**Hand-over after the visit to the regional limb service**

The service fits people who have lost a hand below the elbow. It will tender for an electric right hand with moving fingers, a powered wrist and the forearm socket that carries them, all worked by the wearer's muscle signals. It expects 250 a year, all of one medium size, each on a socket made to a cast of the wearer's limb. This is a premium product: function counts before price, but clinics want cheap repairs.

What they ask for:

- The whole arm, with its battery, weighs no more than 1.2 kg.
- It has a hand's natural proportions. The palm is at most 100 mm wide without the thumb. Above the heel of the palm, the middle knuckle lies at most 100 mm and the middle fingertip at most 200 mm.
- It pinches with 34 N between thumb and two fingers, and with 26 N between thumb and the side of the index finger.
- Hooked fingers carry 45 kg, and a single finger 25 kg. A flat battery must not drop the load.
- The unloaded fingers close fully within 1.2 s.
- The wrist turns without end against 1.2 N m, and stays where it stops.
- One charge lasts a 16-hour day.
- A knock on the back of an open finger does no damage, and an overload doesn't cost a drive.
- The wearer's sound hand can stop all motion at once.
- The elbow bends freely, with no strap over the shoulder.

The clinics keep their 40 mm quick-disconnect wrist couplings and their skin electrodes, 27 x 18 x 9.5 mm, which run on 7.4 V. Use is dry; for wet work a bought glove goes over the hand.

We are a small precision workshop. At this volume we can pay for small, simple moulds but not for large production tools, and one fitter builds each hand.

**Design reasoning**

The heaviest load is a carried bag, not a pinch. 45 kg is 440 N, and 25 kg on one finger is 245 N. The handle lies about 24 mm in front of the knuckle axis, so one finger must resist 245 N x 24 mm = 5.9 N m. A pinch needs less. The middle joint turns along with the knuckle, so each newton at the fingertip costs about 0.12 N m at the knuckle. Half of 34 N then asks for 2.0 N m. I want a drive that makes about 2 N m and locks against 6.

**Four drives in a short palm**

One motor for all four fingers would save three motors of 21 g. But a pinch needs ring and little finger folded away while index and middle finger meet the thumb, so every finger gets its own drive. A drive inside the finger would reach 58 mm from its pivot and push the middle joint out to 60 mm or so, far from where a hand bends. The finger drives therefore go into the palm.

There, motor and screw in line are too long. From the knuckle to the end of the screw's bearings is 52 mm, the motor's shaft takes 7.5 mm and the motor 37 mm: 96 mm in all. Even with the middle knuckle at the permitted 100 mm, the little finger's lies some 9 mm lower. I fold the drive: the 12 mm motor lies behind the screw, and a spur pair of 18 and 35 teeth joins them. The middle knuckle then sits at 88 mm.

The screw is M4 x 0.7. Its lead angle is 3.6 degrees against a friction angle of 5.3 at a friction of 0.08, so at that friction it locks by itself. Twice the lead would be quicker, but at 7.2 degrees it would run back, and the same motor would push about 30% less, too little for the pinch. With the motor held to 1.96 A I count on 175 N at the nut. In the pinch the link has an effective lever of about 14 mm, which gives 2.4 N m, or 2.1 N m after friction in the joints. Unloaded, 17,000 rpm through 4:1 and the spur pair moves the nut at 25.5 mm/s, so its stroke of 23.7 mm takes 0.93 s. A crossing steel rod bends the middle joint, and no wire enters a finger.

The thumb's first segment is 79 mm long and does have room for a drive. On its 12 mm crank 4:1 would be too weak, since 26 N at the pad needs 2.7 N m. With 6.6:1 the nut gives 290 N, and 290 N x 12 mm x cos 30 is 3.0 N m at the ends of travel. Another motor could swing the thumb from beside the fingers to opposite them, but the sound hand can do that, so a ball plunger holds it in two notches.

**What gives way first**

Each finger's brass link is thinned to four struts 0.7 mm square. 25 kg on one finger pulls it with about 375 N, or 190 MPa, and I estimate that it breaks at 670 to 820 N. It is changed from outside by its two pins. For knocks, the link's upper pin sits in a curved slot against a spring, so an open finger folds by about 30 degrees and returns.

**Metal inside, printed nylon outside**

The main load-bearing pieces in the palm are milled from aluminium 7075: a ribbed chassis, one knuckle block per finger, and the drive housings. The chassis foot has two heels behind its four M3 screws. The 440 N pull 45 mm in front of the heels' edge, and the screws sit 12.8 mm in front of it, so each bears about 390 N; even the softest stainless grade, at 210 MPa, yields only at 1,050 N. Without the heels it would be about 590 N.

Finger shells and covers are printed in PA12 powder, tumbled and lacquered, with the pivot holes reamed. Injection moulding would need a tool for each of nine shapes, several with slides, for 250 sets a year. Printing also allows the closed pockets that the links need. The collar round the wrist coupling carries no load, so it is printed as well, and its thread is cut afterwards: it weighs 7 g, where aluminium would weigh 19 g. The rubber pads and the thumb's boot justify small moulds. Rods are laser-cut; the special pins and the lead screws are turned.

**Wrist and socket**

The hook load tilts the wrist with 440 N x 27 mm = 11.9 N m. One crossed roller bearing, 8 mm high, takes this: 2 x 11.9 N m over its 27.7 mm pitch circle is 860 N, and even with the full 440 N of axial pull added that makes 1.3 kN, against a rating of 3.1 kN. A pair of ball bearings would have to stand apart and lengthen the wrist. The motor's gearhead gives 0.6 N m, and the 17:45 pair makes 1.59 N m of it, of which I count on 1.35. A bush beyond the pinion takes more than half of the teeth's side load off the gearhead. A spring-applied brake holds the wrist, and a slip ring lets it turn without end.

The inner socket hangs on the elbow by two wings. A liner with a locking pin would need the space beyond the stump, where the battery stands. Both sockets are printed in PA12; the drawn shape has still to be fitted to each wearer's cast. Carbon laminate would be stiffer, but needs hand lay-up for every wearer.

The electrodes set 7.4 V, so two lithium cells. A single cell would double the current, and the hand's supply already takes five of the slip ring's twelve ways for each pole. A latching button on the wrist cuts the drive supply. Each digit has its own drive board. The thumb's motor lead has a slack loop inside the boot, and the leads to the rotator are long enough to plug in before it is lowered. Dry use needs no seals; the bought glove for wet work has yet to be tried on the hand.

The fitter builds each finger with its drive as a unit, and fixes it to the chassis with two screws. Gear case, boards and palm cover follow, then the thumb, its boot, and the back cover, which traps the boot's edge. To change a whole finger, the boot, thumb, covers, main board and gear case must come off.

**Against the brief**

- Mass: missed. The budget is 1,200 g; I estimate about 1,350 g, of which the hand is about 660 g. At least 150 g, plus the weight of the finger brakes and the manual release, must come out of the sockets' walls and the milled metal, as far as strength allows; would the service accept a remainder?
- Size: met as drawn. The palm is about 91 mm wide with the boot's hem, the knuckle lies at 88 mm and the fingertip at about 179 mm, where 100, 100 and 200 are allowed. Finger brakes and manual release may raise the knuckles by 12 mm at most.
- Pinch of 34 N: to be tested. I calculate about 35 N, which is little margin.
- Side pinch of 26 N: to be tested. In this grip the thumb is 16 degrees from mid-travel: 290 N x 12 mm x cos 16 is 3.3 N m, or 2.9 after losing an eighth to friction, as the fingers do, for the 2.7 needed, but the index finger must bear the push sideways.
- Carrying 45 and 25 kg: to be tested. Links, the chassis foot's screws and wrist bearing hold by calculation; the nylon finger segments, the coupling, the bonded socket ring and the wings are unproven.
- Load held without current: missed, since the screw locks only while friction stays above about 0.055. A 45 kg bag can't hang on that: each finger drive needs a brake that holds without current, at some cost in room and weight. With no friction at all, the 375 N of a single loaded finger would turn its screw with 375 N x 0.7 mm / 2π = 42 mN m. A brake for that, and its place in the palm, have to be worked out.
- Closing time: to be tested. By the motor's speed alone it is 0.93 s at 7.4 V and 1.07 s at 6.4 V, below which the hand only opens. Friction and run-up have to be worked out, and fit into what is left of 1.2 s.
- Wrist: met for torque, 1.35 N m against 1.2, and for endless turning. Holding is to be tested. If the brake slips, the gearhead sees about 104 N for a moment, above its rated 80: it needs stronger bearings, or the pinion a second bush.
- 16 hours: to be tested. 1.3 Ah allows 81 mA on average, but logic and vibrator can draw 250 mA, which would empty it in 5.2 hours. A day's current budget has to show that the boards idle low enough, or the pack must grow.
- Knocks: to be tested. The little finger folds by only about 13 degrees, and half-closed fingers by less than open ones.
- Overload: to be tested. I estimate that the nylon round the drive pin fails at 830 N, hardly above the link's upper limit, so the link's struts must become thinner or the nylon thicker.
- Stop: to be tested. The button cuts the supply of all drives, but the motors coast for a moment. The price of locking screws is that a stopped hand stays closed; the wearer can still twist it off at the coupling. That doesn't free a hand caught in the grip, and here the design misses: the fingers need a manual release that works without current and that a carried load can't trip. Where it parts the drive, and how it gets past the brake, has to be worked out.
- Elbow and strap: the brim is cut away and no strap is used; free bending and comfort are to be tested on each wearer.
- Couplings and electrodes: met, both are used as they are, 40 mm and 27 x 18 x 9.5 mm on 7.4 V.
- Cost: not costed. Cheap repairs aren't shown either: a finger's link is quickly changed, but for a whole finger too much comes off. The whole arm's parts and hours have to be priced, and a shorter way in found.

The model that follows still lacks the lighter sockets and milled pieces, the stronger gearhead bearings or second pinion bush, the thinner link struts or thicker nylon, the shorter way in to a finger, the finger brakes and the manual release. It can't be released without the last two; the weight must be settled before the tender.

design.py (build123d, millimetres) builds the pieces and their assembly, and ends with product, the parts list, where each made piece names the folder of its shop programs. Its other words: bodies: what moves as one, the first standing still; joins: how the copies of a body hold; joints: a tree, each at 0 in the pose drawn; stops: copies that meet at the end of a range; loops: pins that close a linkage; couples: gears, screws, belts and cables; followers: pushed along until they touch; springs: their two ends; cables: drawn only; order: each copy with the way it comes from, and how far; show: about six seconds of the product at work; stands: false if it is held, hung or bolted down; mounted: what a wall, door or bench holds; slings: cloth or cord fast to two bodies; bends: pressed aside as the other moves; carries: the load of its use; yearly: how many are made in a year; spec: the ratings, loads, sizes and flows of such a product; drives: what moves each axis; tools: tool points with their payload. Part 1 of 5:

FILE: design.py
"""Multi-grip myoelectric right hand on a wrist rotator and a forearm socket.

Digits are drawn from the side: u toward the palm, w along the digit, v across it (X = v, Y = -u, Z = w).
Palm and wrist are drawn about the middle of the palm's heel; h is the height above it.
"""
import functools
import math
from bisect import bisect
from collections import namedtuple
from itertools import accumulate

from build123d import *


# ---------------------------------------------------------------- skeleton
HEEL, WING = 300, 40  # above the outer socket's brim, and how far the inner one's wings reach below it
KNUCKLE_Y = -3
FIRST, LITTLE_FIRST = 39, 33  # knuckle to middle joint
OUTER, LONG_OUTER, SHORT_OUTER = 44, 51, 33  # middle joint to tip
Finger = namedtuple("Finger", "name x h fan aim first outer")  # aim: its closing plane is turned toward the thumb side, so that index and middle converge
FINGERS = [Finger("index", 26, 88, 0.5, -2.5, FIRST, OUTER), Finger("middle", 6, 88, 2, 2, FIRST, LONG_OUTER),
           Finger("ring", -15, 85, 5, 0, FIRST, OUTER), Finger("little", -36.5, 79, 9, 0, LITTLE_FIRST, SHORT_OUTER)]
KNUCKLE_RANGE = (0, 90)
SWING_AT, SWING_START, SWING_RANGE = (15, -24), 22, 68  # the thumb's upright axis, its angle before the palm, its travel
THUMB_ARM, THUMB_H, THUMB_LEAN, THUMB_RANGE = 12, 22, 43, (-24, 36)
TIP_AT, TIP_BEND = (3.3, 79), 30  # the thumb's outer joint

# ---------------------------------------------------------------- linkage, (u, w) from the knuckle
ROD_ANCHOR, ROD_PIN, DRIVE_PIN = (-5.5, 5.5), (5.5, 5), (10, 14)  # ROD_PIN from the middle joint, which has made 93 degrees when the pad lies on the palm
LINK, NUT_PIN_U = 14, 11
THUMB_CRANK, THUMB_ROD_CRANK, TIP_ROD_PIN = 12, 6.5, (8.5, 4.5)
PIVOT, PIN, PIN_RUN, PRESS = 3, 2.5, 2.55, 0.02  # dowels, the reamer for an eye that turns on one, and how much smaller one that grips it is
BUSH_D, BUSH_L, PRINT_PLAY, LEAD_IN = 4.5, 3, 0.3, 0.3  # PRINT_PLAY: beside a face that is left as printed
ROD_T, THUMB_ROD_T, ROD_W, ROD_EYE, ROD_SLOT, THUMB_ROD_V = 2, 1.5, 3.4, 2.2, 2.2, 7.6
LINK_EYE, LINK_FORK, LINK_NECK, LINK_STEP, LINK_SLOT_DEPTH = 2.2, 6, 4, 4.2, 2.9
FUSE_ENDS, THUMB_FUSE_ENDS = (4.4, 9.6), (4.4, 10.8)  # two long crossing windows leave four smooth, square struts
FUSE_STRUT = 0.7  # a finger's are pulled: 25 kg on one hooked finger load them with 375 N, and they break at 670 to 820 N
THUMB_FUSE_STRUT = 0.9  # the thumb's are pushed, by 290 N in a key grip and up to 385 N against two fingers, and yield at 1000 N, which is 125 N on its pad
SLOT_LEAN, SLOT_W = 7, 2.8  # which keeps its spring clear of the rod
SLOT, LITTLE_SLOT, SPRING_L, LITTLE_SPRING_L = 6, 2.5, 10.5, 5.5
SPRING_D, SPRING_WIRE = 3.8, 0.4  # 2.7 N, three times what a finger's weight asks

# ---------------------------------------------------------------- linear drive, five alike but for the thumb's gearhead and shorter screw
GEAR_MODULE, PINION_TEETH, WHEEL_TEETH, GEAR_FACE, BACKLASH, BOND = 0.4, 18, 35, 3, 0.04, 0.04  # BOND: play for retaining compound
SCREW_U, SCREW_D, SCREW_PITCH = 4.5, 4, 0.7
MOTOR_U = SCREW_U - GEAR_MODULE * (PINION_TEETH + WHEEL_TEETH) / 2
WHEEL_TIP = GEAR_MODULE * (WHEEL_TEETH + 2) / 2
FOOT_W, FOOT_T, SPIGOT_D, SPIGOT_L = -42, 5, 8.5, 0.9  # where the guide stands on the housing
HOUSING_T, HOUSING_WIDE, HOUSING_PALM, HOUSING_BACK, HOUSING_CORNER = 9.2, 14.8, 9.7, 6.3, 5
HOUSING_SCREW_V, FOOT_HEEL = 5.5, -4  # the foot reaches so far behind the screws, on both sides of the motor: a pushed lead screw prises the housing over these heels
THRUST_D, THRUST_T, THRUST_WASHER, JOURNAL = 8, 3.5, 1, 3  # F3-8M
COLLAR_D, COLLAR_T, WEB, END_FLOAT = 6, 1.2, 1.5, 0.1  # END_FLOAT: the wheel's washer is clamped on a shoulder, so far short of the lower thrust bearing
WHEEL_WASHER_D, WHEEL_WASHER_T, STUD_RELIEF = 7, 0.6, (2.4, 0.4)  # STUD_RELIEF: diameter and width of the undercut at that shoulder
SCREW_TOP, THUMB_SCREW_TOP, WHEEL_FLAT, WHEEL_THREAD, WHEEL_THREAD_L = -7.5, -19, 1, 2.5, 2.2
UPPER_THRUST = FOOT_W - COLLAR_T - THRUST_T  # floor of the upper seat
SCREW_SHOULDER = UPPER_THRUST - WEB - THRUST_T - END_FLOAT
GEAR_TOP = SCREW_SHOULDER - WHEEL_WASHER_T
MOTOR_FACE, GEARHEAD_D, GEARHEAD_L, MOTOR_D, MOTOR_L, ENCODER_L = -48, 10, 9.7, 12, 24, 3
MOTOR_PILOT, MOTOR_HOLES, MOTOR_SHAFT, MOTOR_SHAFT_L, MOTOR_FLAT, MOTOR_FLAT_L = 4, 7, 2, 7.5, 0.8, 3.9  # face of a 10 mm gearhead
MOTOR_HOLE_DEEP, MOTOR_SCREW_SEAT = 2.5, MOTOR_FACE - 1.2
GUIDE_D, GUIDE_WIDE, GUIDE_BACK, GUIDE_PALM, GUIDE_SLOT = 7, 9.6, 0.2, 8.5, 2.6
NUT_D, NUT_L, NUT_FLAT, NUT_DROP, LUG_T, LUG_FILLET = 6.95, 9, 2.5, 8, 2.5, 1.6  # the nut's top lies NUT_DROP below its pin
DRIVE_BOARD, DRIVE_BOARD_AT, BOARD_T = (11, 21), (3.5, -26.4), 0.8
THUMB_BOARD_AT = (17.3, 17.5)  # (x, h): a finger's board lies on its guide, the thumb's on the front of the chassis

# ---------------------------------------------------------------- knuckle block
CHASSIS_U, CHASSIS_T = -12.6, 3
CHASSIS_BACK_U = CHASSIS_U - CHASSIS_T
TAIL_U, TAIL_END, TAIL_SCREWS = -21, -27.5, (-17.5, -24)  # 25 kg on one hooked finger bend the tail by 245 MPa at its upper screw, half its yield stress
TAIL_SEAT, SEAT_SINK = 13.4, 0.3  # an aimed finger's tail lies in a slanted seat, so wide, and so deep in its middle
DECK_W, HEAD_UNDER, SHOULDER_WIDE, BAR_U, BAR_SLOT, BAR_SLOT_FLOOR = -6.5, -10.5, 12.3, -5.1, 12.4, -13.8
HUB, ROD_SLOT_FLOOR = 4.6, 0.1
KNUCKLE_BACK, KNUCKLE_ROUND, ROUND_PILOT, ROUND_RUN = ((TAIL_U, -8), (-7.5, 13.5)), 2, 0.5, (6.5, 28)  # its edges are rounded along ROUND_RUN
KNUCKLE_OUTLINE = [(GUIDE_PALM, FOOT_W + 1), (GUIDE_PALM, -5, 1), (HUB, -5, 2), (HUB, 2.2, HUB), (*KNUCKLE_BACK[1], 2.5), (*KNUCKLE_BACK[0], 10), (TAIL_U, TAIL_END, 1),
                   (CHASSIS_BACK_U, TAIL_END), (CHASSIS_BACK_U, HEAD_UNDER, 1.6), (GUIDE_BACK, HEAD_UNDER, 2), (GUIDE_BACK, FOOT_W + 1)]

# ---------------------------------------------------------------- finger segments
FORK_GAP, CHEEK, EAR, LUG_SWEEP = 10, 8.8, 5, 11.3
SLOT_WALL_U, SLOT_WALL_FULL, LITTLE_WALL_FULL, POCKET_U, DRIVE_PIN_L = 13.4, 8, 6, 6, 14  # the palm side is nearly square beside the drive pin, whose pull it bears in a closed grip
MOUTH_TOP = 16.2  # above it the palm face is closed over slot and spring, for the link of a closed finger
THROAT, THROAT_LEAN, LITTLE_THROAT_LEAN = (5.7, 7.5, 9.8), 27.5, 31  # the U under the middle joint: half width and height of its round, and its depth below the pivot; the slope of its rim
BACK_WALL = 3.5  # it ends so far below the middle pivot
STOP_GAP = 0.25  # between the fork's roof and the knuckle block, which stops an open finger that is pushed back
PIN_HEAD_D, PIN_HEAD_T, PIN_SHANK, PIN_END, PIN_SOCKET = 5, 1.2, 2.97, -7.5, (1.5, 1.3)  # PIN_SOCKET: across flats, and deep
MIDDLE_PIN_L, KNURL_D, KNURL_L = 16, 3.1, 2.6
SEAT_LINE = ((-7.8, -6), (-5.1, 4.95), (7, 10.6))  # where the outer segment's shell sits on its lug
LUG_OUTLINE = [(-4.8, 5.1), (5.6, 9.95, 2.5), (9.9, 5.2, 3), (2.4, -4.8, 4.8), (-4.8, -4.8, 4.8)]
LUG_SLOT_LINE = ((-1.2, -7), (4.5, 12))
TONGUE_FOOT, TONGUE_TOP, TONGUE_R, TONGUE_T = (-2.35, 5.2), (2, 23), 2.4, 4
TONGUE_ROOT = [(2, 13.5), (0.7, 7.6, 1.6), (4, 9.2), (3, 7), (-1, 7)]  # the rounded corner in front of it
SIDE_SCREWS, SIDE_SCREW_SEAT = [(-1.2, 10), TONGUE_TOP], 4.2  # the lower one lies 3 nearer the back, on the tongue
SCOOP, SCOOP_R, SCOOP_SEAM = ((3.9, 8), (7.1, 17.5)), 20, (0.5, 0.3)  # the arched hollow above the middle joint: its floor, its radius, and the seam in it, wide and deep
TIP_ROWS = [(19, 7, -6.3, 6.4), (23, 6.8, -5, 8.8), (26.4, 6.6, -2.6, 10.6), (28, 6.1, -0.5, 11.4), (33, 6, 1.7, 13.4), (37, 5.8, 3.7, 14.8), (44, 5.7, 7, 16.6)]  # w, half width, back, palm side; the step stands for a third joint
TIP_BASE, LONG_SHIFT = [(-2.5, 7, -8.3, 4.5), (9, 7.2, -7.4, 5.2), (15.5, 7, -6.7, 7)], 1.5  # LONG_SHIFT: the long tip stands so much nearer the palm
SHORT_ROWS = [(-2.5, 7, -8.3, 4.5), (4, 6.9, -7.8, 4.8), (9, 7, -7.4, 5.4), (13, 7.4, -6.8, 8.2), (18, 7.7, -5.6, 11), (23, 7.3, -3.6, 13), (26, 6.8, -1.6, 14.2), (SHORT_OUTER, 6.2, 4.4, 16.4)]  # a bulb
PAD_AT, LITTLE_PAD_AT, PAD_LEAN, PAD_SCREW, PAD_SCREW_SEAT = (6, 22), (6.1, 13.2), 20, (-2.7, 14.4), 3
PAD_ROWS, PAD_DOME, PAD_RAMP = [(0, 5, 2.6), (7, 5.9, 3.7), (15, 5.6, 4), (24, 5.3, 4)], 4.5, (1.8, 3.5)  # w, half width, height; PAD_RAMP: how high and long its seat rises at the lower end
LITTLE_PAD_ROWS, LITTLE_PAD_DOME = [(0, 5.6, 2.6), (3.5, 6.5, 4), (7, 6.6, 4.5), (13, 6.2, 3.9), (20.6, 5.7, 3)], 6
PAD_FACE = ((1, 23.5), -38)  # a point and the lean of the flat at its end, which lies on the thumb's in the tripod grip
PAD_KEY = (10.4, 17, 4.6, 3)  # from, to, deep, wide

# ---------------------------------------------------------------- thumb
THUMB_DRIVE_W = -3.5  # the base pivot, in the drive's own sizes
THUMB_TONGUE, THUMB_FORK, THUMB_HUB, THUMB_STEP = 6.2, 6.4, 4.2, -14
THUMB_FRAME_OUTLINE = [(GUIDE_PALM, FOOT_W + 1), (GUIDE_PALM, -15.6, 1), (THUMB_HUB, -9.5, 3), (THUMB_HUB, THUMB_DRIVE_W + THUMB_HUB, THUMB_HUB),
                       (-THUMB_HUB, THUMB_DRIVE_W + THUMB_HUB, THUMB_HUB), (-THUMB_HUB, -6.5, 3), (GUIDE_BACK, HEAD_UNDER, 2), (GUIDE_BACK, FOOT_W + 1)]
SHELL_SCREWS, SHELL_SCREW_SEAT = [(-4.5, 36), (-6.2, 20)], 10  # two stations a side, which bear a grip's 2.1 N m with 66 N a screw; under the boot
SHELL_BOSS_R, SLEEVE_RIB = 2.3, (1.5, 0.7)  # the sleeve's lands lie on the frame's foot and bosses; place and radius of two ribs, which lead the drive in
SLEEVE_RIM, SLEEVE_SKIRT = 33, 16.8  # where it ends on the motor's side, and on the nut's
SLEEVE_OUTLINE = [(17, 90), (17, SLEEVE_RIM), (2.5, SLEEVE_RIM, 2), (-3.2, SLEEVE_SKIRT, 3), (-15, SLEEVE_SKIRT), (-15, 90)]
GUARD_WIDE, GUARD_WALL, GUARD_ROUND, GUARD_ROOF = 9, 1, 0.8, [(-14.3, 5), (-13.6, 13), (-13.6, 23), (-12, 29)]  # a channel that covers the nut's lug and the link's fork over their whole stroke; its roof's under side
BRACKET_EYE = 2.7  # round the link's anchor pin
ROD_PIN_HEAD, ROD_PIN_PLAY, ROD_SCREW, ROD_SCREW_L = (4, 1), 0.05, 1.6, 3  # across and high; beside each rod
THUMB_ROWS = [(16, 11.6, -13.4, 13.8), (43, 11.6, -13.4, 13.8), (51, 11.6, -13.4, 13.8, 3), (56, 11.5, -11.2, 13.9, 3.3), (62, 11.2, -6.6, 14.1, 3.5), (70, 10, -2.6, 14.2, 3.4), (77, 9.2, -0.6, 14.3, 3.4)]
THUMB_FULL = (2.5, 2.8)
THUMB_NOSE, NOSE_WIDE, NOSE_ROOT, ROD_OUT = ((17, 66), (-2, 75.5)), 8, ((4.6, 67), 4.8), 60  # ROD_OUT: so far along them the rods come out of the sleeve
THUMB_TIP_ROWS = [(-5, CHEEK, -4.4, 12), (3, CHEEK, -3.8, 12.6), (9, CHEEK, -2.2, 13.2), (14, 8.6, -0.8, 12.4), (20, 7.4, -0.3, 10), (24, 6, -0.2, 7.6), (28.3, 4.8, -0.2, 5.8)]
THUMB_TIP_FULL, THUMB_TIP_DOME, TIP_EAR, TIP_LUG = (2.4, 2.3), 4, 4.2, 2.8
THUMB_PAD_AT, THUMB_PAD_LEAN = (9.6, 9.5), -22
THUMB_PAD_ROWS, THUMB_PAD_FULL, THUMB_PAD_DOME = [(0, 7.2, 3.8), (4, 7.8, 4.5), (9, 7.5, 4.8), (13, 6.7, 4.4), (16, 5.7, 3.7), (20.3, 4.8, 3)], 2.4, 4.2  # it tapers to a rounded point
THUMB_PAD_BELLY = THUMB_PAD_ROWS[2][::-2]  # (u, w); it bears the key grip, and index and middle finger side by side
THUMB_PAD_KEY = (3, 11, 2.6, 4)
DIAMOND_AT, DIAMOND, DIAMOND_LEAN, DIAMOND_V = (3.4, 12.5), (4.6, 9), 12, 7.4  # the hollow in each side of the tip; its floor
BOOT_ROWS = [(-29, -7, 0.5, 2.2, 10), (-27, -7.4, 6, -1.2, 11), (-23.5, -8.2, 9, -5, 12.6), (-18.5, -9.2, 11.6, -10.4, 15), (-13.5, -10.4, 12.7, -15.2, 17.8), (-8.5, -11.4, 13.3, -18.5, 20),
             (-3.5, -12, 13.6, -19, 21), (2, -12.2, 13.6, -18.3, 21.8), (7, -11.6, 13.4, -18, 20.6), (14, -11.4, 13.2, -17.4, 16.6), (21, -12.2, 12.8, -15.5, 14.4), (28, -12.2, 12.4, -14, 14),
             (35, -12.1, 12.1, -13.9, 14.3)]  # the middle of its wall: w, back, front, outer and inner side
# Folds and pleats hold the slack that swing and flexion ask. A fold's depth at every 45 degrees, from the front over web and back to the outer side
FOLDS = [(0.6, 0.7, 0.6, 0.5, 1, 1.2, 0.9, 0.7), (0.7, 1.3, 1.6, 0.3, 2, 1, 0.9, 0.7), (1, 2.6, 4, 3, 4.6, 1, 0.7, 0.8), (1.1, 3, 5, 6.5, 6.5, 0.5, 0.2, 0.7)]
FOLD_STEEP = 0.14  # how much steeper than a sine wave's its flanks grow with each millimetre of depth
PLEAT_Y, PLEAT_GAP, PLEAT_WALL, PLEAT_OUTLINE = (-3.2, -8.4), 1.4, 1.3, [(16, 3.8), (34.8, 3.8, 5), (45.8, 22, 20), (46.3, 61, 5), (16, 62)]  # two stand on the palm's side; the room in each (x, h)
BOOT_WALL, BOOT_PLAY, CUFF_BEAD, CUFF_BEADS = 1, 0.1, 0.5, ((35.4, 37.9), (41.1, 42.3))  # the band lies between two beads of the cuff
CUFF_RIDGE, CUFF_RIDGE_W = 0.6, (36.1, 37.3)  # round the thumb, under the lower bead: the banded cuff can't pass it
BAND_W, BAND_T, BAND_SQUEEZE, BUCKLE = (38, 41), 0.5, 0.15, (1.2, 4)  # the band squeezes the cuff on to the thumb; its buckle, high and long, lies at the back
BOOT_FLANGE = [(3, 0.4), (-3.8, 6.5, 4), (-3.8, 25.5, 20), (4.6, 42, 20), (11, 58.4, 3), (18.4, 59.6, 10), (28, 68.7, 8), (37, 68.7, 6), (48, 60), (48, 0.4)]
# A bead runs under the flange's rim, in lengths. In front they are barbed, and button into slots of the palm cover; at the side, where the boot pulls, they have a wide head, and are caught in the seam of the two screwed covers
BEAD_L, BEAD_NECK, BEAD_BARB, BEAD_HEAD, BEAD_GRIP, BEAD_DEEP = 7, 1.6, 0.85, 5, 1.3, 3
FRONT_BEADS = [(-1.9, 11, 0), (-1.9, 20.5, 0), (0.9, 30.5, 27), (5.4, 39.5, 26), (9.2, 48.5, 21), (15.8, 57, 81), (23.8, 62, 47), (31.6, 66.8, 90)]  # x, h, lean
SEAM_BEADS = [10.5 + 9.5 * k for k in range(6)]  # h
THENAR_OPENING = [(8, -1), (1.6, 5, 2), (1.6, 25.5, 3), (9, 39.5, 20), (13.8, 52.5, 2), (20, 53.5, 6), (29.5, 63.8, 2), (36, 63.8, 2), (46, 56), (46, -1)]  # under the boot
BOOT_FLANGE_Y, THENAR_Y = 3.2, -13  # how far back each reaches
# Swing bracket and mount
SWING_PIN, SWING_BUSH_D, SWING_BUSH_L, BARREL_R, BARREL_H, FORK_ROOT = 4, 5.5, 4, 5, (7.05, 20.95), 6
SWING_HEAD, SWING_GROOVE, SET_SCREW_H = (6, 1.5), (3.4, 2.4), 23  # across and high
MOUNT_H, MOUNT_GAP, MOUNT_LUG, MOUNT_WEB, MOUNT_HALF, MOUNT_TURN = (4, 25), (7, 21), 4.6, (5.05, 19), 7, -128
MOUNT_FOOT_TOP, MOUNT_SCREWS, MOUNT_DOWELS, MOUNT_DOWEL_L = 7.5, [(-10.3, -15.2), (7.8, -23.5)], [(-3.5, -9), (-1, -23.5)], 6
DETENT_H, DETENT_T, DETENT_RIM, DETENT_BACK, DETENT_PLAY = 13, 3, 10, 3.5, 0.3  # a hardened plate in the bracket; DETENT_BACK: its straight edge, before the axis
DETENT_DEEP, DETENT_FLANK, DETENT_MORE = 1.8, 52, 26  # how far the ball sinks, its contact angle, and the rim beyond each notch; it holds 0.9 N m without friction, 1.5 with
PLUNGER_D, PLUNGER_L, BALL_D, BALL_STROKE, BALL_PRELOAD = 10, 19, 6, 2, 0.1
SENSOR_AT, SENSOR_D, SENSOR_L, MAGNET_D, MAGNET_L, MAGNET_SUNK = (-4.5, 19.1), 3, 7, 2, 3, 0.5  # beside the fingers the magnet's pole faces the sensor, with 120 mT; in opposition under 5 mT are left

# ---------------------------------------------------------------- palm
SEAM_Y, COVER_WALL, TIER_Y = 2, 1.6, -12
PALM_ROWS = [(0.2, -26, 26, -26, 26, (2, 2)), (4, -29, 28.5, -27, 25.8, (2.1, 2.2)), (11, -34, 33.5, -27.5, 25, (2.4, 2.5)), (19, -37.5, 38, -26, 24, (2.8, 3)),
             (30, -41, 40.5, -24, 22.6, (3.3, 3.4)), (41, -44, 41, -22.5, 22.1, (4, 3.8)), (52, -46.5, 41, -21.5, 21.9, (5, 4)),
             (63, -48.5, 41, -21.5, 21.7, (5, 4.4)), (72, -47.5, 41, -21.5, 21.5, (5, 5)), (84, -46, 40, -21.5, 21.2, (5, 5))]  # h, x, x, palm, back, fullness
COVER_EDGE = [(46, 73.4), (26, 74.2), (6, 73.9), (-13, 70.8), (-34.5, 64.8), (-53, 58)]  # just under the sweep of the closing fingers
CHASSIS_Y = KNUCKLE_Y - CHASSIS_U
CHASSIS_BACK_Y = CHASSIS_Y + CHASSIS_T
RIB_Y = KNUCKLE_Y - BAR_U  # the top of its ribs
PLATE_TOP, CHASSIS_FOOT, HEEL_LOBE, HEEL_LOBE_Y = 4, (19, 11), (3.4, 14), 18  # half width, top; from and to
CHASSIS_RIGHT = [(CHASSIS_FOOT[0], PLATE_TOP), (27, 15, 8), (36, 28, 10), (36, 74.8, 2), (39, 77, 1), (39, 81.5, 2)]
CHASSIS_LEFT = [(-45.8, 71, 2), (-45.8, 65, 1), (-43.3, 62.5, 2), (-39.3, 41, 12), (-33, 23, 12), (-27, 14, 8), (-CHASSIS_FOOT[0], PLATE_TOP)]
TRUNK_WINDOW, TRUNK_AT, LEAD_WINDOW, LEAD_AT, GROMMET_WALL = (14, 6), (1, 14.8), (9, 5), (3.2, -31.4), 0.6  # wide, high; LEAD_AT: (v, w) of a finger unit
DRIVE_POCKET, DRIVE_POCKET_TOP, POCKET_CORNER = (-7.4, 8), -11.5, 2.6  # from and to across the drive
HEEL_POCKET = (23, 14)  # wide and high, above the foot; the leads gather in it
FOOT_SCREWS, FOOT_SCREW_Y = (-15.5, -7.5, 7.5, 15.5), 5.2
BOARD_SCREWS, STANDOFF_D, STANDOFF_H = [(-23.5, 21), (23.5, 21), (-23.5, 41), (23.5, 41)], 5, 1.5
MAIN_BOARD, MAIN_BOARD_AT, MAIN_BOARD_T = (52, 26), (0, 31), 1
PALM_SCREWS, PALM_BOSS_D = [(17, 66), (-22.8, 59), (-20, 14)], 5.4
SWITCH_AT, SWITCH_SIZE, SWITCH_Y, SWITCH_SCREW = (-3, 51), (19, 28), 20.4, (5, 3.4)
BACK_SCREWS = [(SWITCH_AT[0] + k * SWITCH_SCREW[0], SWITCH_AT[1] + k * SWITCH_SCREW[1]) for k in (-1, 1)]  # under the membrane
CASE_SCREWS, CASE_TOP, CASE_FLOOR, CASE_WALL, CASE_PLAY, CASE_EAR = [(-14.5, 23.5), (27, 26.5)], -45, -58.2, 1.2, 0.5, 5.5

# ---------------------------------------------------------------- wrist
PLATE_D, PLATE_FLANGE_D, PLATE_UNDER, PLUG_TOP, LEAD_HOLE, LEAD_BUSH_D = 47, 52, -2, -1, 5.1, 5
PLUG_D, PLUG_SHOULDER, PLUG_NECK, PLUG_END, PLUG_CIRCLE = 40, -9, 35, -20, 34  # standard quick-disconnect wrist, 40 mm
PLUG_BALL_H, PLUG_BALLS, PLUG_TEETH = -14, 12, 18
RECEIVER_D, RECEIVER_TOP, RECEIVER_UNDER, RECEIVER_CIRCLE, RECEIVER_THREAD, RECEIVER_PITCH, COAX_D = 45, -6, -24, 31, (-11, -18), 1, 12
COAX_FLANGE, COAX_TOP, COAX_SCREWS = (23, 1.5), PLUG_END - 0.2, [(0, -8.5), (0, 8.5)]  # the coaxial plug's flange, across and thick, is screwed down in the receiver's floor
WRIST_COLLAR_D, WRIST_COLLAR_BORE, WRIST_COLLAR_H = 53, 49, (-2.3, -18)
SLEEVE_D, SLEEVE_H, SLEEVE_MOUTH, SLEEVE_BORE, SLEEVE_GROOVES = 54, (-18.3, -89), 48, 50, (-22, -26, -30, -34)
SPINDLE_FLANGE_D, SPINDLE_FLANGE_T, SPINDLE_BORE, LEAD_POCKET = 39, 3, 6, (9.5, -34)  # LEAD_POCKET: across, and its floor; the slack of the slip ring's leads coils in it
ROLLER_BORE, ROLLER_D, ROLLER_T, ROLLER_TOP, ROLLER_INNER_SHOULDER, ROLLER_OUTER_SHOULDER = 20, 36, 8, -29.5, 23.5, 31  # RB 2008
ROLLER_UNDER, ROLLER_PITCH, ROLLER_RIDGE = ROLLER_TOP - ROLLER_T, 27.7, 2.1
WRIST_MODULE, WRIST_PINION_TEETH, WRIST_WHEEL_TEETH, WRIST_FACE, WRIST_WHEEL_CIRCLE, WRIST_PILOT_D, WRIST_PILOT_L = 0.5, 17, 45, 7, 14.4, 8, 5.5
BRIDGE_T, BRIDGE_BORE, BRIDGE_RELIEF, BRIDGE_DOWEL_AT, BRIDGE_DOWEL_L, PINION_PLAY = 3.5, 24.2, 0.5, 145, 6, 0.5  # the ring that holds the pinion's outer bush; PINION_PLAY: above and below its teeth
BRIDGE_UNDER, WRIST_WHEEL_T = ROLLER_UNDER - BRIDGE_T, BRIDGE_T + WRIST_FACE
WRIST_MOTOR_X = -WRIST_MODULE * (WRIST_PINION_TEETH + WRIST_WHEEL_TEETH) / 2
WRIST_MOTOR_D, WRIST_GEARHEAD_L, WRIST_MOTOR_L, WRIST_MOTOR_PILOT, WRIST_MOTOR_HOLES, WRIST_SHAFT, WRIST_SHAFT_L, WRIST_FLAT = 16, 30, 26, 7, 11, 4, 9, 1.5
WRIST_FLAT_L, WRIST_BRAKE_L = 6, 14.5  # the brake with the encoder
CARRIER_D, CARRIER_UNDER, CARRIER_FLOOR, CARRIER_CIRCLE, SCALLOP_D, SCALLOP_CIRCLE, PINION_POCKET = 49.9, -52, 3, 43, 16, 54, (18, 12)
CARRIER_SEAT_H, CARRIER_STEP = -48.5, 18  # three steps for the screws' heads, one of which also clears the button's nut; from the axis
SLIP_RING_D, SLIP_RING_L, SLIP_ROTOR_D, SLIP_ROTOR_L, ROTOR_SLEEVE = 12.5, 19.5, 5, 9.5, (6.2, 4)
SLIP_FLANGE, SLIP_SCREWS = (24, 14, 2), [(0, -9), (0, 9)]
BUTTON_H, BOSS_D, BOSS_SEAT_X, BOSS_L, BOSS_BORE = -58, 14, 26, 8.5, 12.1
BUTTON_X, BUTTON_THREAD, BUTTON_PITCH, BUTTON_THREAD_L, SADDLE = BOSS_SEAT_X + BOSS_L, 12, 0.75, 14, (18, 15, 4)  # SADDLE: wide, high, thick
RING_TOP, RING_END, RING_D, RING_BORE, RING_SKIRT_BORE, RING_SPIGOT_D, RING_SCREW_H, RING_GROOVES = -80, -106, 52, 40, 48.4, 49.95, -84.5, (-95, -100)
RING_SCREWS, WRIST_BOARD_D, WRIST_BOARD_CIRCLE, MOTOR_NOTCH = (90, 210, 330), 49, 44, 16.8
WRIST_BOARD_SCREWS, LEAD_NOTCH_AT, LEAD_NOTCH, RING_KEY = (0, 120, 240), (-10.7, -8.3), 3.2, (4, 3)  # RING_KEY: wide, high

# ---------------------------------------------------------------- socket: z, x, x, half depth
SOCKET_ROWS = [(0, -46, 36, 42), (22, -46.5, 37, 42), (33, -46.5, 40, 42), (44, -45, 41.5, 42), (54, -44, 41, 42), (74, -42.5, 40, 42), (95, -40.5, 39.5, 41.5), (123, -38.5, 39, 39),
               (137, -37, 39, 37.5), (150, -34, 38.5, 35.5), (157, -32, 37, 34), (164, -30.5, 35, 32), (171, -29, 32.5, 30.5), (185, -28, 30.5, 29), (205, -27.5, 29.8, 28.5), (210.5, -27.3, 28, 27.5)]
LINER_ROWS = [(-WING, -38.5, 28.5, 38), (-32, -36.5, 26.5, 37), (-22, -39.5, 29.5, 38), (-10, -43.2, 33.2, 39.2), (0, -43.2, 33.2, 39.2), (14, -43.2, 33.2, 39.2), (30, -42.6, 33, 39), (55, -38, 32.5, 33.5), (84, -34, 31, 30), (109, -29, 28, 27), (135, -27, 26, 25)]
SOCKET_WALL, LINER_WALL, SOCKET_FULL, LINER_DOME = 2.5, 2.5, 2.3, 25
BRIM_CUT = [(-40, -1), (-26, 18, 14), (16, 18, 14), (30, -1)]  # room for the bent elbow
WING_OUTLINE = [(45, 170), (45, 18), (36, 18, 3), (23, 0, 20), (20, -WING + 0.5, 17)]  # (y, z); the wings close from 71 to 58 above the elbow's condyles, and hang the arm on them
POST_SPREAD, POST_D, POST_L, POST_THREAD, POST_HEAD = 11, 5, 4.8, 4, 10
BRIM_SCREWS = [*(((-5 + k * 37.6, j * 11, 9), (k * math.cos(math.radians(POST_SPREAD)), j * math.sin(math.radians(POST_SPREAD)), 0)) for k in (-1, 1) for j in (-1, 1)), ((-5, 39.3, 27), (0, 1, 0))]
BRIM_PAD, BRIM_GRIP = 12, 2.5
FIN, FIN_T, FIN_PLAY = [(0, 112), (20, 112), (40, 156), (40, 166), (0, 166)], 2.5, 0.2  # four bear on the outer socket's cone, and take the arm's bending off the posts
ELECTRODE, ELECTRODE_AT, ELECTRODE_Y, ELECTRODE_TILT, ELECTRODE_PLAY = (18, 9.5, 27), (-1.5, 84), 26.8, 6.2, 0.5  # parallel to the wall, with its bars 1.2 proud of it
ELECTRODES = [Plane((ELECTRODE_AT[0], k * ELECTRODE_Y, ELECTRODE_AT[1]), x_dir=(-k, 0, 0), z_dir=Vector(0, k, 0).rotate(Axis.X, k * ELECTRODE_TILT)).location for k in (-1, 1)]
YOKE, LEG_D, LEG_PITCH, LEG_Z, LEG_FREE, LEG_GRIP, LEG_THROAT = (12, 2, 3.4), 2.5, 8, 5.6, 4, 3.5, 1.7  # four rubber legs press it on the skin, with 4 N a mm
ELECTRODE_FRAME = (ELECTRODE[0] + 4.2, ELECTRODE[2] + 2 * (YOKE[1] + LEG_FREE + LEG_GRIP), LEG_Z + 2.4)
BLISTER = (22, 44, 1.2)
CHARGER_AT, CHARGER_BEZEL, CHARGER_BODY = (40.2, 63.5), (13, 19, 3), (9, 15, 7)
PACK, PACK_CAP, CELL_X, CELL_Z, CRADLE_TOP = (34, 16, 48), (30, 12, 6), 2, 137.5, 168  # two cells 803448, and the cap over their protection board
CELL_FOAM, FOAM_SQUEEZE = 1.5, 0.5  # as fitted, and how much thicker it is round the pack when free
PACK_PLUG, PACK_PLUG_AT, PACK_PLUG_IN, PACK_PLUG_GRIP = (13.6, 5.6, 11), -7, 5, 0.05  # along the cap, how deep it sits, and how tight
CRADLE = Pos(CELL_X, 0, CELL_Z) * Rot(0, 0, 90)  # the pack stands beside the wrist motor, and is drawn out through the lamination ring

# ---------------------------------------------------------------- plugs: where each stands on its board, and the way in which its leads leave
Plug = namedtuple("Plug", "x y way mouth under", defaults=(2.2, False))
DRIVE_PLUGS = {"motor": Plug(0, 7.3, 90), "bus": Plug(2.3, 0.3, 0)}
MAIN_PLUGS = {**{f.name: Plug(9.2 * (k - 1.5), 9.6, 90) for k, f in enumerate(FINGERS)}, "thumb": Plug(-13.9, -9.6, 270), "supply": Plug(0, -8.6, 270, 3.3),
              "sensor": Plug(12.6, -9.6, 270), "vibrator": Plug(-22.6, 0, 180), "switch": Plug(-16.8, 0, 90)}
WRIST_PLUGS = {"hand": Plug(14, 0, 180, 3.3), "button": Plug(-13.5, 12.5, 0), "motor": Plug(1, -18, 90, 3.3), "battery": Plug(1, 0, 0, 4.1, True),
               "flexor": Plug(6, -10.6, 270, under=True), "extensor": Plug(6, 10.6, 90, under=True)}  # the rotator's three are on top, and go in before its sleeve comes down
VIBRATOR_AT, VIBRATOR_D, VIBRATOR_T = (30.5, 42), 8, 2.7

PITCH = {1.6: 0.35, 2: 0.4, 2.5: 0.45, 3: 0.5, 4: 0.7, 10: 1.5, BUTTON_THREAD: BUTTON_PITCH}
CAP_HEAD = {1.6: (3, 1.5), 2: (3.8, 1.5), 2.5: (4.5, 2), 3: (5.5, 2.5)}  # across, socket
SUNK = 2.24  # head of a countersunk screw, in diameters

SIDE = Plane((0, 0, 0), x_dir=(0, -1, 0), z_dir=(-1, 0, 0))  # sketches in (u, w)
PLAN = Plane((0, 0, 0), x_dir=(0, -1, 0), z_dir=(0, 0, 1))  # sketches in (u, v)
UP = Plane((0, 0, 0), x_dir=(0, 0, 1), z_dir=(0, 1, 0))  # lofts along Z
FOOTED = (Align.CENTER, Align.CENTER, Align.MIN)
HUNG = (Align.CENTER, Align.CENTER, Align.MAX)
PX, NX, PY, NY, PZ, NZ = (1, 0, 0), (-1, 0, 0), (0, 1, 0), (0, -1, 0), (0, 0, 1), (0, 0, -1)


# ================================================================ tools of the draughtsman
def at(u, w, v=0):
    return Vector(v, -u, w)


def turned(point, degrees):
    """A point (u, w) as it lies after flexing by that angle."""
    c, s = math.cos(math.radians(degrees)), math.sin(math.radians(degrees))
    return point[0] * c + point[1] * s, point[1] * c - point[0] * s


def plus(a, b):
    return a[0] + b[0], a[1] + b[1]


def polar(radius, degrees):
    return radius * math.cos(math.radians(degrees)), radius * math.sin(math.radians(degrees))


def outline(corners):
    """A flat face through corners (x, y) or (x, y, radius)."""
    points, ends = [Vector(*c[:2]) for c in corners], []
    for k, corner in enumerate(corners):
        p = points[k]
        a, b = (points[k - 1] - p).normalized(), (points[(k + 1) % len(points)] - p).normalized()
        radius, half = corner[2] if len(corner) > 2 else 0, math.radians(a.get_angle(b)) / 2
        run = radius / math.tan(half)
        ends.append((p + a * run, p + (a + b).normalized() * (radius / math.sin(half) - radius) if radius else None, p + b * run))
    edges = []
    for (start, middle, end), following in zip(ends, ends[1:] + ends[:1]):
        if middle is not None:
            edges.append(Edge.make_three_point_arc(start, middle, end))
        if (following[0] - end).length > 1e-6:
            edges.append(Edge.make_line(end, following[0]))
    face = Face(Wire(edges))
    return face if face.normal_at().Z > 0 else -face


def strap(a, radius_a, b, radius_b):
    """Two round ends and the tangents between them."""
    a, b = Vector(*a), Vector(*b)
    way = (b - a).normalized()
    flare = math.degrees(math.acos((radius_a - radius_b) / (b - a).length))
    left, right = way.rotate(Axis.Z, flare), way.rotate(Axis.Z, -flare)
    return Face(Wire([Edge.make_three_point_arc(a + left * radius_a, a - way * radius_a, a + right * radius_a), Edge.make_line(a + right * radius_a, b + right * radius_b),
                      Edge.make_three_point_arc(b + right * radius_b, b + way * radius_b, b + left * radius_b), Edge.make_line(b + left * radius_b, a + left * radius_a)]))


def spun(profile):
    """A solid of revolution about Z through (radius, z)."""
    return Solid.revolve(Face(Wire.make_polygon([(r, 0, z) for r, z in profile])), 360, Axis.Z)


def toward(point, way):
    """The place at a point whose Z looks that way."""
    return Plane(Vector(point), z_dir=Vector(way)).location


# kind: drill, flat (flat floor), ream or tap. lead: chamfer or countersink at the mouth, a side. blind: it ends in the metal, in a point so many diameters long.
Bore = namedtuple("Bore", "kind at way d depth lead blind point", defaults=(0, False, 0.18))


def pilot_of(bore):
    """Diameter and depth of the drill that goes before a tap or a reamer."""
    if bore.kind == "tap":
        return round(bore.d - PITCH[bore.d], 2), bore.depth + 2 * PITCH[bore.d] * bore.blind
    if bore.kind == "ream":
        return round(math.floor((bore.d - 0.1) * 10 + 1e-6) / 10, 2), bore.depth + 0.6 * bore.blind
    return bore.d, bore.depth


def bores(table):
    """Cuts a table of holes into the part that is being built."""
    for bore in table:
        r, (core, deep) = bore.d / 2, pilot_of(bore)
        profile = [(0, 0), (r + bore.lead, 0), (r, bore.lead)] if bore.lead else [(0, 0), (r, 0)]
        profile.append((r, bore.depth))
        if deep > bore.depth:
            profile += [(core / 2, bore.depth), (core / 2, deep)]
        profile.append((0, deep + bore.point * core * (bore.blind and bore.kind != "flat")))
        add(toward(bore.at, bore.way) * spun(profile), mode=Mode.SUBTRACT)


def sunk(point, way, d, depth):
    """The hole of a countersunk screw."""
    clear = {2: 2.2, 2.5: 2.7, 3: 3.2}[d]
    return Bore("drill", point, way, clear, depth, (SUNK * d - clear) / 2)


def across(point, kind, d, half, lead=0):
    """A hole right through a piece that is 2 x half wide, at (u, w)."""
    return Bore(kind, at(*point, half), NX, d, 2 * half, lead)


def involute(module, teeth):
    """A spur gear's outline, 20 degrees, with a tooth on +X."""
    pitch = module * teeth / 2
    base, tip, root = pitch * math.cos(math.radians(20)), pitch + module, pitch - 1.25 * module
    roll = lambda r: math.tan(math.acos(base / r)) - math.acos(base / r)
    half = lambda r: math.degrees((math.pi * module - 2 * BACKLASH) / (4 * pitch) + roll(pitch) - roll(max(r, base)))
    radii, step, edges = [root, pitch - 0.2 * module, tip], 360 / teeth, []
    for k in range(teeth):
        rising, falling = ([polar(r, k * step + side * half(r)) for r in radii] for side in (-1, 1))
        edges += [Edge.make_three_point_arc(*rising), Edge.make_line(rising[-1], falling[-1]), Edge.make_three_point_arc(*falling[::-1]),
                  Edge.make_line(falling[0], polar(root, (k + 1) * step - half(root)))]
    return Face(Wire(edges))


def section(x, y0, y1, z0, z1, n, mid, side):
    """The outline across X at x: y0 to y1 wide at height mid, z0 to z1 high. n: 2 an ellipse, 3 full, 6 nearly square, above and below."""
    y, half, edges = (y0 + y1) / 2, (y1 - y0) / 2, []
    for high, power in zip((z1 - mid, z0 - mid), n):
        if abs(high) < 1e-6:
            edges.append(Edge.make_line((x, y1, mid), (x, y0, mid)))
            continue
        turns = [k * math.pi / 400 for k in range(401)]
        rise = [abs(math.sin(t)) ** (2 / power) if 0 < k < 400 else 0 for k, t in enumerate(turns)]
        fine = [(y + half * math.copysign(abs(math.cos(t)) ** (2 / power), math.cos(t)), mid + high * r) for t, r in zip(turns, rise)]
        run = [0, *accumulate(math.dist(a, b) for a, b in zip(fine, fine[1:]))]
        spots = [(bisect(run, s := run[-1] * k / 12) - 1, s) for k in range(1, 12)]
        points = [fine[0], *([p + (q - p) * (s - run[i]) / (run[i + 1] - run[i]) for p, q in zip(fine[i], fine[i + 1])] for i, s in spots), fine[-1]]
        ways = [Vector(0, 0, math.copysign(run[-1] / 12, way * high)) for way in (1, -1)]
        edges.append(Edge.make_spline([Vector(x, *p) for p in points], ways, parameters=list(range(13)), scale=False))
    return Wire([edges[side < 0], Edge.make_line((x, y0, mid), (x, y1, mid))] if side else edges)


def domed(before, row, depth):
    """Rows that close the last one in a dome, which leans as the body does."""
    x, y0, y1, z0, z1, n, mid = row
    y, lean, rows = (y0 + y1) / 2, (mid - before[6]) / (x - before[0]), []
    for f in (0.97, 0.93, 0.87, 0.8, 0.7, 0.6, 0.5, 0.4, 0.3, 0.2, 0.12):
        short = depth * (1 - math.sqrt(1 - f * f))
        centre = mid - lean * short
        rows.append((x - short, y + (y0 - y) * f, y + (y1 - y) * f, centre + (z0 - mid) * f, centre + (z1 - mid) * f, n, centre))
    return rows


def even(rows, count):
    """Rows at even steps, on curves that pass through the given ones and never overshoot them."""
    flat = [(*r[:5], *r[5], r[6]) for r in rows]
    steps = [math.hypot(b[0] - a[0], max(abs(v - u) for u, v in zip(a[1:5], b[1:5]))) for a, b in zip(flat, flat[1:])]
    rates = [[(v - u) / h for u, v in zip(a, b)] for a, b, h in zip(flat, flat[1:], steps)]
    slopes = [rates[0], *([2 * p * q / (p + q) if p * q > 0 else 0 for p, q in zip(a, b)] for a, b in zip(rates, rates[1:])), rates[-1]]
    out = []
    for i in range(count):
        s, k = i * sum(steps) / (count - 1), 0
        while k < len(steps) - 1 and s > steps[k]:
            s, k = s - steps[k], k + 1
        t, h = s / steps[k], steps[k]
        r = [(1 + 2 * t) * (1 - t) ** 2 * a + t * (1 - t) ** 2 * h * p + t * t * (3 - 2 * t) * b + t * t * (t - 1) * h * q for a, b, p, q in zip(flat[k], flat[k + 1], slopes[k], slopes[k + 1])]
        out.append((*r[:5], (r[5], r[6]), r[7]))
    return out


def body(rows, wall=0.0, dome=0, side=0, count=20):
    """A smooth solid along Z through rows (z, x0, x1, y0, y1, fullness behind and in front, y of the widest line).
    wall: the room inside, which runs past an open end (or, negative, a skin outside). side: only what lies behind (1) or before (-1) the widest line."""
    if wall:
        near = [(rows[max(k - 1, 0)], rows[min(k + 1, len(rows) - 1)]) for k in range(len(rows))]
        rows = [(r[0], *(r[i] + wall * math.hypot(1, (b[i] - a[i]) / (b[0] - a[0])) * (1 if i % 2 else -1) for i in range(1, 5)), *r[5:]) for r, (a, b) in zip(rows, near)]
        rows = [(rows[0][0] - 0.5, *rows[0][1:]), *rows[1:-1], (rows[-1][0] + (-wall if dome else 0.5), *rows[-1][1:])]
    if dome:
        rows = rows[:-1] + domed(*rows[-2:], dome - wall)
    return Solid.make_loft([UP * section(*r, side) for r in even(rows, count)])


def digit_rows(rows, n, mid=None):
    """Rows of a digit, from (w, half width, u of the back, u of the palm side), and the palm side's fullness where a row has its own."""
    return [(w, -half, half, -palm, -back, (n[0], *(own or n[1:])), -(back + palm) / 2 if mid is None else -mid) for w, half, back, palm, *own in rows]


def flexed(point, degrees=0):
    """The place at (u, w), flexed by an angle."""
    return Pos(at(*point)) * Rot(degrees, 0, 0)


def pointing(a, b):
    """The place at a whose w runs to b."""
    return flexed(a, math.degrees(math.atan2(b[0] - a[0], b[1] - a[1])))


def nut_pin_w(pin):
    """Where the nut's pin lies when the link's far pin is at (u, w)."""
    return pin[1] - math.sqrt(LINK ** 2 - (pin[0] - NUT_PIN_U) ** 2)


def in_thumb_drive(point):
    """A point (u, w) of the thumb, in the sizes of its drive, which lies upside down."""
    return -point[0], THUMB_DRIVE_W - point[1]


# ---------------------------------------------------------------- places that follow from the sizes
KNUCKLES = [Pos(f.x, KNUCKLE_Y - SEAT_SINK * bool(f.aim), f.h) * Rot(0, -f.fan, 0) * Rot(0, 0, f.aim) for f in FINGERS]
BRACKET = Pos(*SWING_AT) * Rot(0, 0, -90 - SWING_START)
MOUNT = Pos(*SWING_AT) * Rot(0, 0, MOUNT_TURN)
THUMB_PIVOT = (-THUMB_ARM, THUMB_H)  # on the bracket
THUMB = BRACKET * flexed(THUMB_PIVOT, -THUMB_LEAN)
THUMB_DRIVE = THUMB * Pos(0, 0, THUMB_DRIVE_W) * Rot(180, 0, 0)
THUMB_TIP = THUMB * flexed(TIP_AT, TIP_BEND)
THUMB_ANCHOR, THUMB_ROD_ANCHOR = (turned((-r, 0), sum(THUMB_RANGE) / 2) for r in (THUMB_CRANK, THUMB_ROD_CRANK))  # square to the thumb at mid travel
THUMB_ROD_END = plus(TIP_AT, turned(TIP_ROD_PIN, TIP_BEND))
THUMB_DRIVE_PIN = in_thumb_drive(THUMB_ANCHOR)
BRACKET_ANCHOR, BRACKET_ROD_ANCHOR = (plus(THUMB_PIVOT, turned(p, -THUMB_LEAN)) for p in (THUMB_ANCHOR, THUMB_ROD_ANCHOR))

STOP_ANGLES = [MOUNT_TURN + SWING_START + swing for swing in (0, SWING_RANGE)]  # on the bracket, the way to the mount's web at each end of the swing


def rod_length(first):
    return math.dist(ROD_ANCHOR, plus((0, first), ROD_PIN))


def front_view(knuckle, v, w, u=0):
    """(x, h) of a point of a finger unit."""
    p = (knuckle * Pos(at(u, w, v))).position
    return p.X, p.Z


# ================================================================ linear drive
def housing_plan(more=0):
    back = MOTOR_U - HOUSING_BACK - more
    half, palm = HOUSING_WIDE / 2 + more, HOUSING_PALM + more
    return outline([(palm, -half, HOUSING_CORNER + more), (palm, half, HOUSING_CORNER + more), (-3, half, 6), (back, 5.2 + more, 5.6 + more), (back, -5.2 - more, 5.6 + more), (-3, -half, 6)])


HOUSING_UNDER = FOOT_W - HOUSING_T
HOUSING_SCREW_SEAT = HOUSING_UNDER + 2.2
HOUSING_TOP_BORES = [Bore("flat", at(SCREW_U, FOOT_W), NZ, SPIGOT_D + 0.05, SPIGOT_L + 0.2, 0.3, True),
                     Bore("flat", at(SCREW_U, FOOT_W), NZ, THRUST_D, FOOT_W - UPPER_THRUST, 0, True),
                     Bore("flat", at(MOTOR_U, FOOT_W), NZ, GEARHEAD_D + 0.2, FOOT_W - MOTOR_FACE, 0.3, True),
                     Bore("ream", at(SCREW_U, UPPER_THRUST), NZ, BUSH_D, WEB, LEAD_IN),
                     Bore("ream", at(MOTOR_U, MOTOR_FACE), NZ, MOTOR_PILOT, MOTOR_FACE - HOUSING_UNDER),
                     *[Bore("drill", at(MOTOR_U, MOTOR_FACE, k * MOTOR_HOLES / 2), NZ, 1.7, MOTOR_FACE - HOUSING_UNDER) for k in (-1, 1)],
                     *[Bore("drill", at(0, FOOT_W, k * HOUSING_SCREW_V), NZ, 2.2, HOUSING_T) for k in (-1, 1)]]
HOUSING_UNDER_BORES = [Bore("flat", at(SCREW_U, HOUSING_UNDER), PZ, THRUST_D, UPPER_THRUST - WEB - HOUSING_UNDER, 0.3, True)]


def make_drive_housing():
    """Carries the gear motor and, between two thrust bearings, the lead screw."""
    with BuildPart() as housing:
        with BuildSketch(PLAN.offset(FOOT_W)):
            add(housing_plan())
        extrude(amount=-HOUSING_T)
        bores(HOUSING_TOP_BORES + HOUSING_UNDER_BORES)
        with BuildSketch(PLAN.offset(HOUSING_UNDER)):  # room for the heads of the motor screws
            with Locations((MOTOR_U, 0)):
                SlotCenterToCenter(MOTOR_HOLES, 3.4, rotation=90)
        extrude(amount=MOTOR_SCREW_SEAT - HOUSING_UNDER, mode=Mode.SUBTRACT)
        with BuildSketch(PLAN.offset(HOUSING_UNDER)):  # and of the housing screws
            with Locations(*[(0, k * (HOUSING_SCREW_V + 2)) for k in (-1, 1)]):
                SlotCenterToCenter(4, 4.2, rotation=90)
        extrude(amount=HOUSING_SCREW_SEAT - HOUSING_UNDER, mode=Mode.SUBTRACT)
    return housing.part


def guide_bores(top):
    return [Bore("ream", at(SCREW_U, FOOT_W - SPIGOT_L), PZ, GUIDE_D, top + 0.3 - FOOT_W + SPIGOT_L, 0.3, True),
            *[Bore("tap", at(0, FOOT_W, k * HOUSING_SCREW_V), PZ, 2, FOOT_T) for k in (-1, 1)]]


def guide_foot(top):
    """Adds the foot and the nut's guide that knuckle blocks and the thumb frame have in common."""
    with BuildSketch(PLAN.offset(FOOT_W)) as foot:
        add(housing_plan())
        with Locations((FOOT_HEEL, 0)):
            Rectangle(20, 20, align=(Align.MIN, Align.CENTER), mode=Mode.INTERSECT)
        with Locations((MOTOR_U, 0)):
            Circle(GUIDE_BACK - MOTOR_U, mode=Mode.SUBTRACT)
    extrude(foot.sketch, amount=FOOT_T)
    with Locations(at(SCREW_U, FOOT_W)):
        Cylinder(SPIGOT_D / 2, SPIGOT_L, align=HUNG)
    bores(guide_bores(top))
    with Locations(at(SCREW_U + 2, FOOT_W - 2)):  # slot for the nut's lug
        Box(GUIDE_SLOT, 10, 42, align=(Align.CENTER, Align.MAX, Align.MIN), mode=Mode.SUBTRACT)


KNUCKLE_BORES = [across((0, 0), "ream", BUSH_D, GUIDE_WIDE / 2, 0.3), across(ROD_ANCHOR, "ream", PIN - PRESS, GUIDE_WIDE / 2, 0.3)]
ROUND_START, ROUND_END = (pointing(*KNUCKLE_BACK) * Pos(at(-ROUND_PILOT, w)) for w in ROUND_RUN)
TAIL_BORES = [sunk(at(TAIL_U, w), NY, 2.5, CHASSIS_BACK_U - TAIL_U) for w in TAIL_SCREWS]


def make_knuckle_block():
    """Knuckle pivot, rod anchor and nut guide in one; its tail hooks over the chassis."""
    with BuildPart() as block:
        with BuildSketch(SIDE):
            add(outline(KNUCKLE_OUTLINE))
        extrude(amount=GUIDE_WIDE / 2, both=True)
        with BuildSketch(SIDE):  # shoulders that fill the slot of the chassis bar, and the tail
            add(outline(KNUCKLE_OUTLINE))
            with Locations((BAR_U, DECK_W)):
                Rectangle(20, 30, align=(Align.MAX, Align.MAX), mode=Mode.INTERSECT)
        extrude(amount=SHOULDER_WIDE / 2, both=True)
        with BuildSketch(Plane(ROUND_START)) as rounding:  # the rounded back, which runs out above the shoulders
            Rectangle(GUIDE_WIDE + 2, KNUCKLE_ROUND + ROUND_PILOT, align=(Align.CENTER, Align.MAX))
            with Locations((0, -ROUND_PILOT)):
                RectangleRounded(GUIDE_WIDE, 10, KNUCKLE_ROUND, align=(Align.CENTER, Align.MAX), mode=Mode.SUBTRACT)
        extrude(rounding.sketch, amount=ROUND_RUN[1] - ROUND_RUN[0], mode=Mode.SUBTRACT)
        revolve(rounding.sketch, ROUND_START.x_axis, 100, mode=Mode.SUBTRACT)
        guide_foot(SCREW_TOP)
        with Locations((0, 0, ROD_SLOT_FLOOR)):
            Box(ROD_SLOT, 50, 20, align=FOOTED, mode=Mode.SUBTRACT)
        bores(KNUCKLE_BORES + TAIL_BORES)
    return block.part


THUMB_FRAME_BORES = [across((0, THUMB_DRIVE_W), "ream", BUSH_D, THUMB_TONGUE / 2, 0.3)]
SHELL_SCREW_BORES = [Bore("tap", at(*in_thumb_drive(point), k * HOUSING_WIDE / 2), (-k, 0, 0), 2, 4.2) for point in SHELL_SCREWS for k in (1, -1)]


def make_thumb_frame():
    """The thumb's base pivot and nut guide."""
    with BuildPart() as frame:
        with BuildSketch(SIDE):
            add(outline(THUMB_FRAME_OUTLINE))
        extrude(amount=GUIDE_WIDE / 2, both=True)
        with Locations(*[(k * (THUMB_TONGUE / 2 + 2), 0, THUMB_STEP) for k in (-1, 1)]):
            Box(4, 30, 20, align=FOOTED, mode=Mode.SUBTRACT)
        with BuildSketch(SIDE), Locations(in_thumb_drive(SHELL_SCREWS[1])):  # bosses for the sleeve's cheeks
            RectangleRounded(2 * SHELL_BOSS_R, 2 * SHELL_BOSS_R + 1, 1.5)
        extrude(amount=HOUSING_WIDE / 2, both=True)
        guide_foot(THUMB_SCREW_TOP)
        bores(THUMB_FRAME_BORES + SHELL_SCREW_BORES)
    return frame.part


JOURNAL_D = JOURNAL - 0.03
SCREW_RELIEF = (3.1, 1.2)  # diameter, width
SCREW_END = GEAR_TOP - GEAR_FACE - WHEEL_THREAD_L
SCREW_BUSH_L = WEB - 0.1
SCREW_BUSH_PROFILE = [((BUSH_D + PRESS) / 2 - 0.2, 0), ((BUSH_D + PRESS) / 2, 0.2), ((BUSH_D + PRESS) / 2, SCREW_BUSH_L)]


def make_screw_bush():
    """Takes the gears' side load, between the thrust bearings."""
    with BuildPart() as bush:
        add(spun([(JOURNAL / 2, 0), *SCREW_BUSH_PROFILE, (JOURNAL / 2, SCREW_BUSH_L)]))
    return bush.part


def lead_screw(top):
    """Coated with PTFE and greased, for a friction of 0.1 or less in its nut."""
    stud, neck, land = WHEEL_THREAD / 2, STUD_RELIEF[0] / 2, SCREW_SHOULDER - STUD_RELIEF[1]
    with BuildPart() as screw:
        add(spun([(0, top), (SCREW_D / 2 - 0.5, top), (SCREW_D / 2, top - 0.5), (SCREW_D / 2, FOOT_W + SCREW_RELIEF[1]), (SCREW_RELIEF[0] / 2, FOOT_W + SCREW_RELIEF[1]),
                  (SCREW_RELIEF[0] / 2, FOOT_W), (COLLAR_D / 2, FOOT_W), (COLLAR_D / 2, FOOT_W - COLLAR_T), (JOURNAL_D / 2, FOOT_W - COLLAR_T), (JOURNAL_D / 2, SCREW_SHOULDER),
                  (neck, SCREW_SHOULDER), (neck, land), (stud, land), (stud, SCREW_END + LEAD_IN), (stud - LEAD_IN, SCREW_END), (0, SCREW_END)]))
        with Locations((WHEEL_FLAT, 0, land)):  # flat for the wheel
            Box(2, 4, land - SCREW_END, align=(Align.MIN, Align.CENTER, Align.MAX), mode=Mode.SUBTRACT)
    return screw.part


def make_lead_screw():
    return lead_screw(SCREW_TOP)


def make_thumb_lead_screw():
    return lead_screw(THUMB_SCREW_TOP)


def make_wheel_washer():
    """Its sharp bore seats on the screw's shoulder, and it spreads the nut's 400 N (0.2 N m and thread locker) over the brass wheel."""
    with BuildPart() as washer:
        Cylinder(WHEEL_WASHER_D / 2, WHEEL_WASHER_T, align=FOOTED)
        Cylinder(WHEEL_THREAD / 2 + PRESS / 2, WHEEL_WASHER_T, align=FOOTED, mode=Mode.SUBTRACT)
    return washer.part


NUT_PIN = (NUT_PIN_U - SCREW_U, NUT_DROP)
NUT_BORES = [Bore("tap", (0, 0, -NUT_L), PZ, SCREW_D, NUT_L + 0.2, 0.2), across(NUT_PIN, "ream", PIN_RUN, LUG_T / 2)]


def make_drive_nut():
    """Slides in the guide's bore; its lug stands out through the slot, which keeps it from turning. The lug is widest at its root, where a slanted link bends it."""
    near, far, top = NUT_PIN[0] - LINK_EYE, NUT_PIN[0] + LINK_EYE, NUT_DROP + LINK_EYE
    with BuildPart() as nut:
        Cylinder(NUT_D / 2, NUT_L, align=HUNG)
        with Locations(at(NUT_FLAT, 0)):
            Box(NUT_D, NUT_D, NUT_L, align=(Align.CENTER, Align.MAX, Align.MAX), mode=Mode.SUBTRACT)
        with BuildSketch(SIDE):
            add(outline([(0, -NUT_L), (near, -NUT_L), (far, NUT_DROP - 1.5, 4), (far, top, LINK_EYE), (near, top, LINK_EYE), (near, NUT_DROP - 1, 4), (NUT_FLAT, 0, LUG_FILLET), (0, 0)]))
        extrude(amount=LUG_T / 2, both=True)
        bores(NUT_BORES)
    return nut.part


LINK_BORES = [across((0, 0), "ream", PIN - PRESS, LINK_FORK / 2, LEAD_IN), across((0, LINK), "ream", PIN - PRESS, LINK_NECK / 2, LEAD_IN)]


def fuse_windows(strut):
    """How wide the window in a link's side is, and the one in its front."""
    return 2 * (LINK_EYE - strut), LINK_NECK - 2 * strut
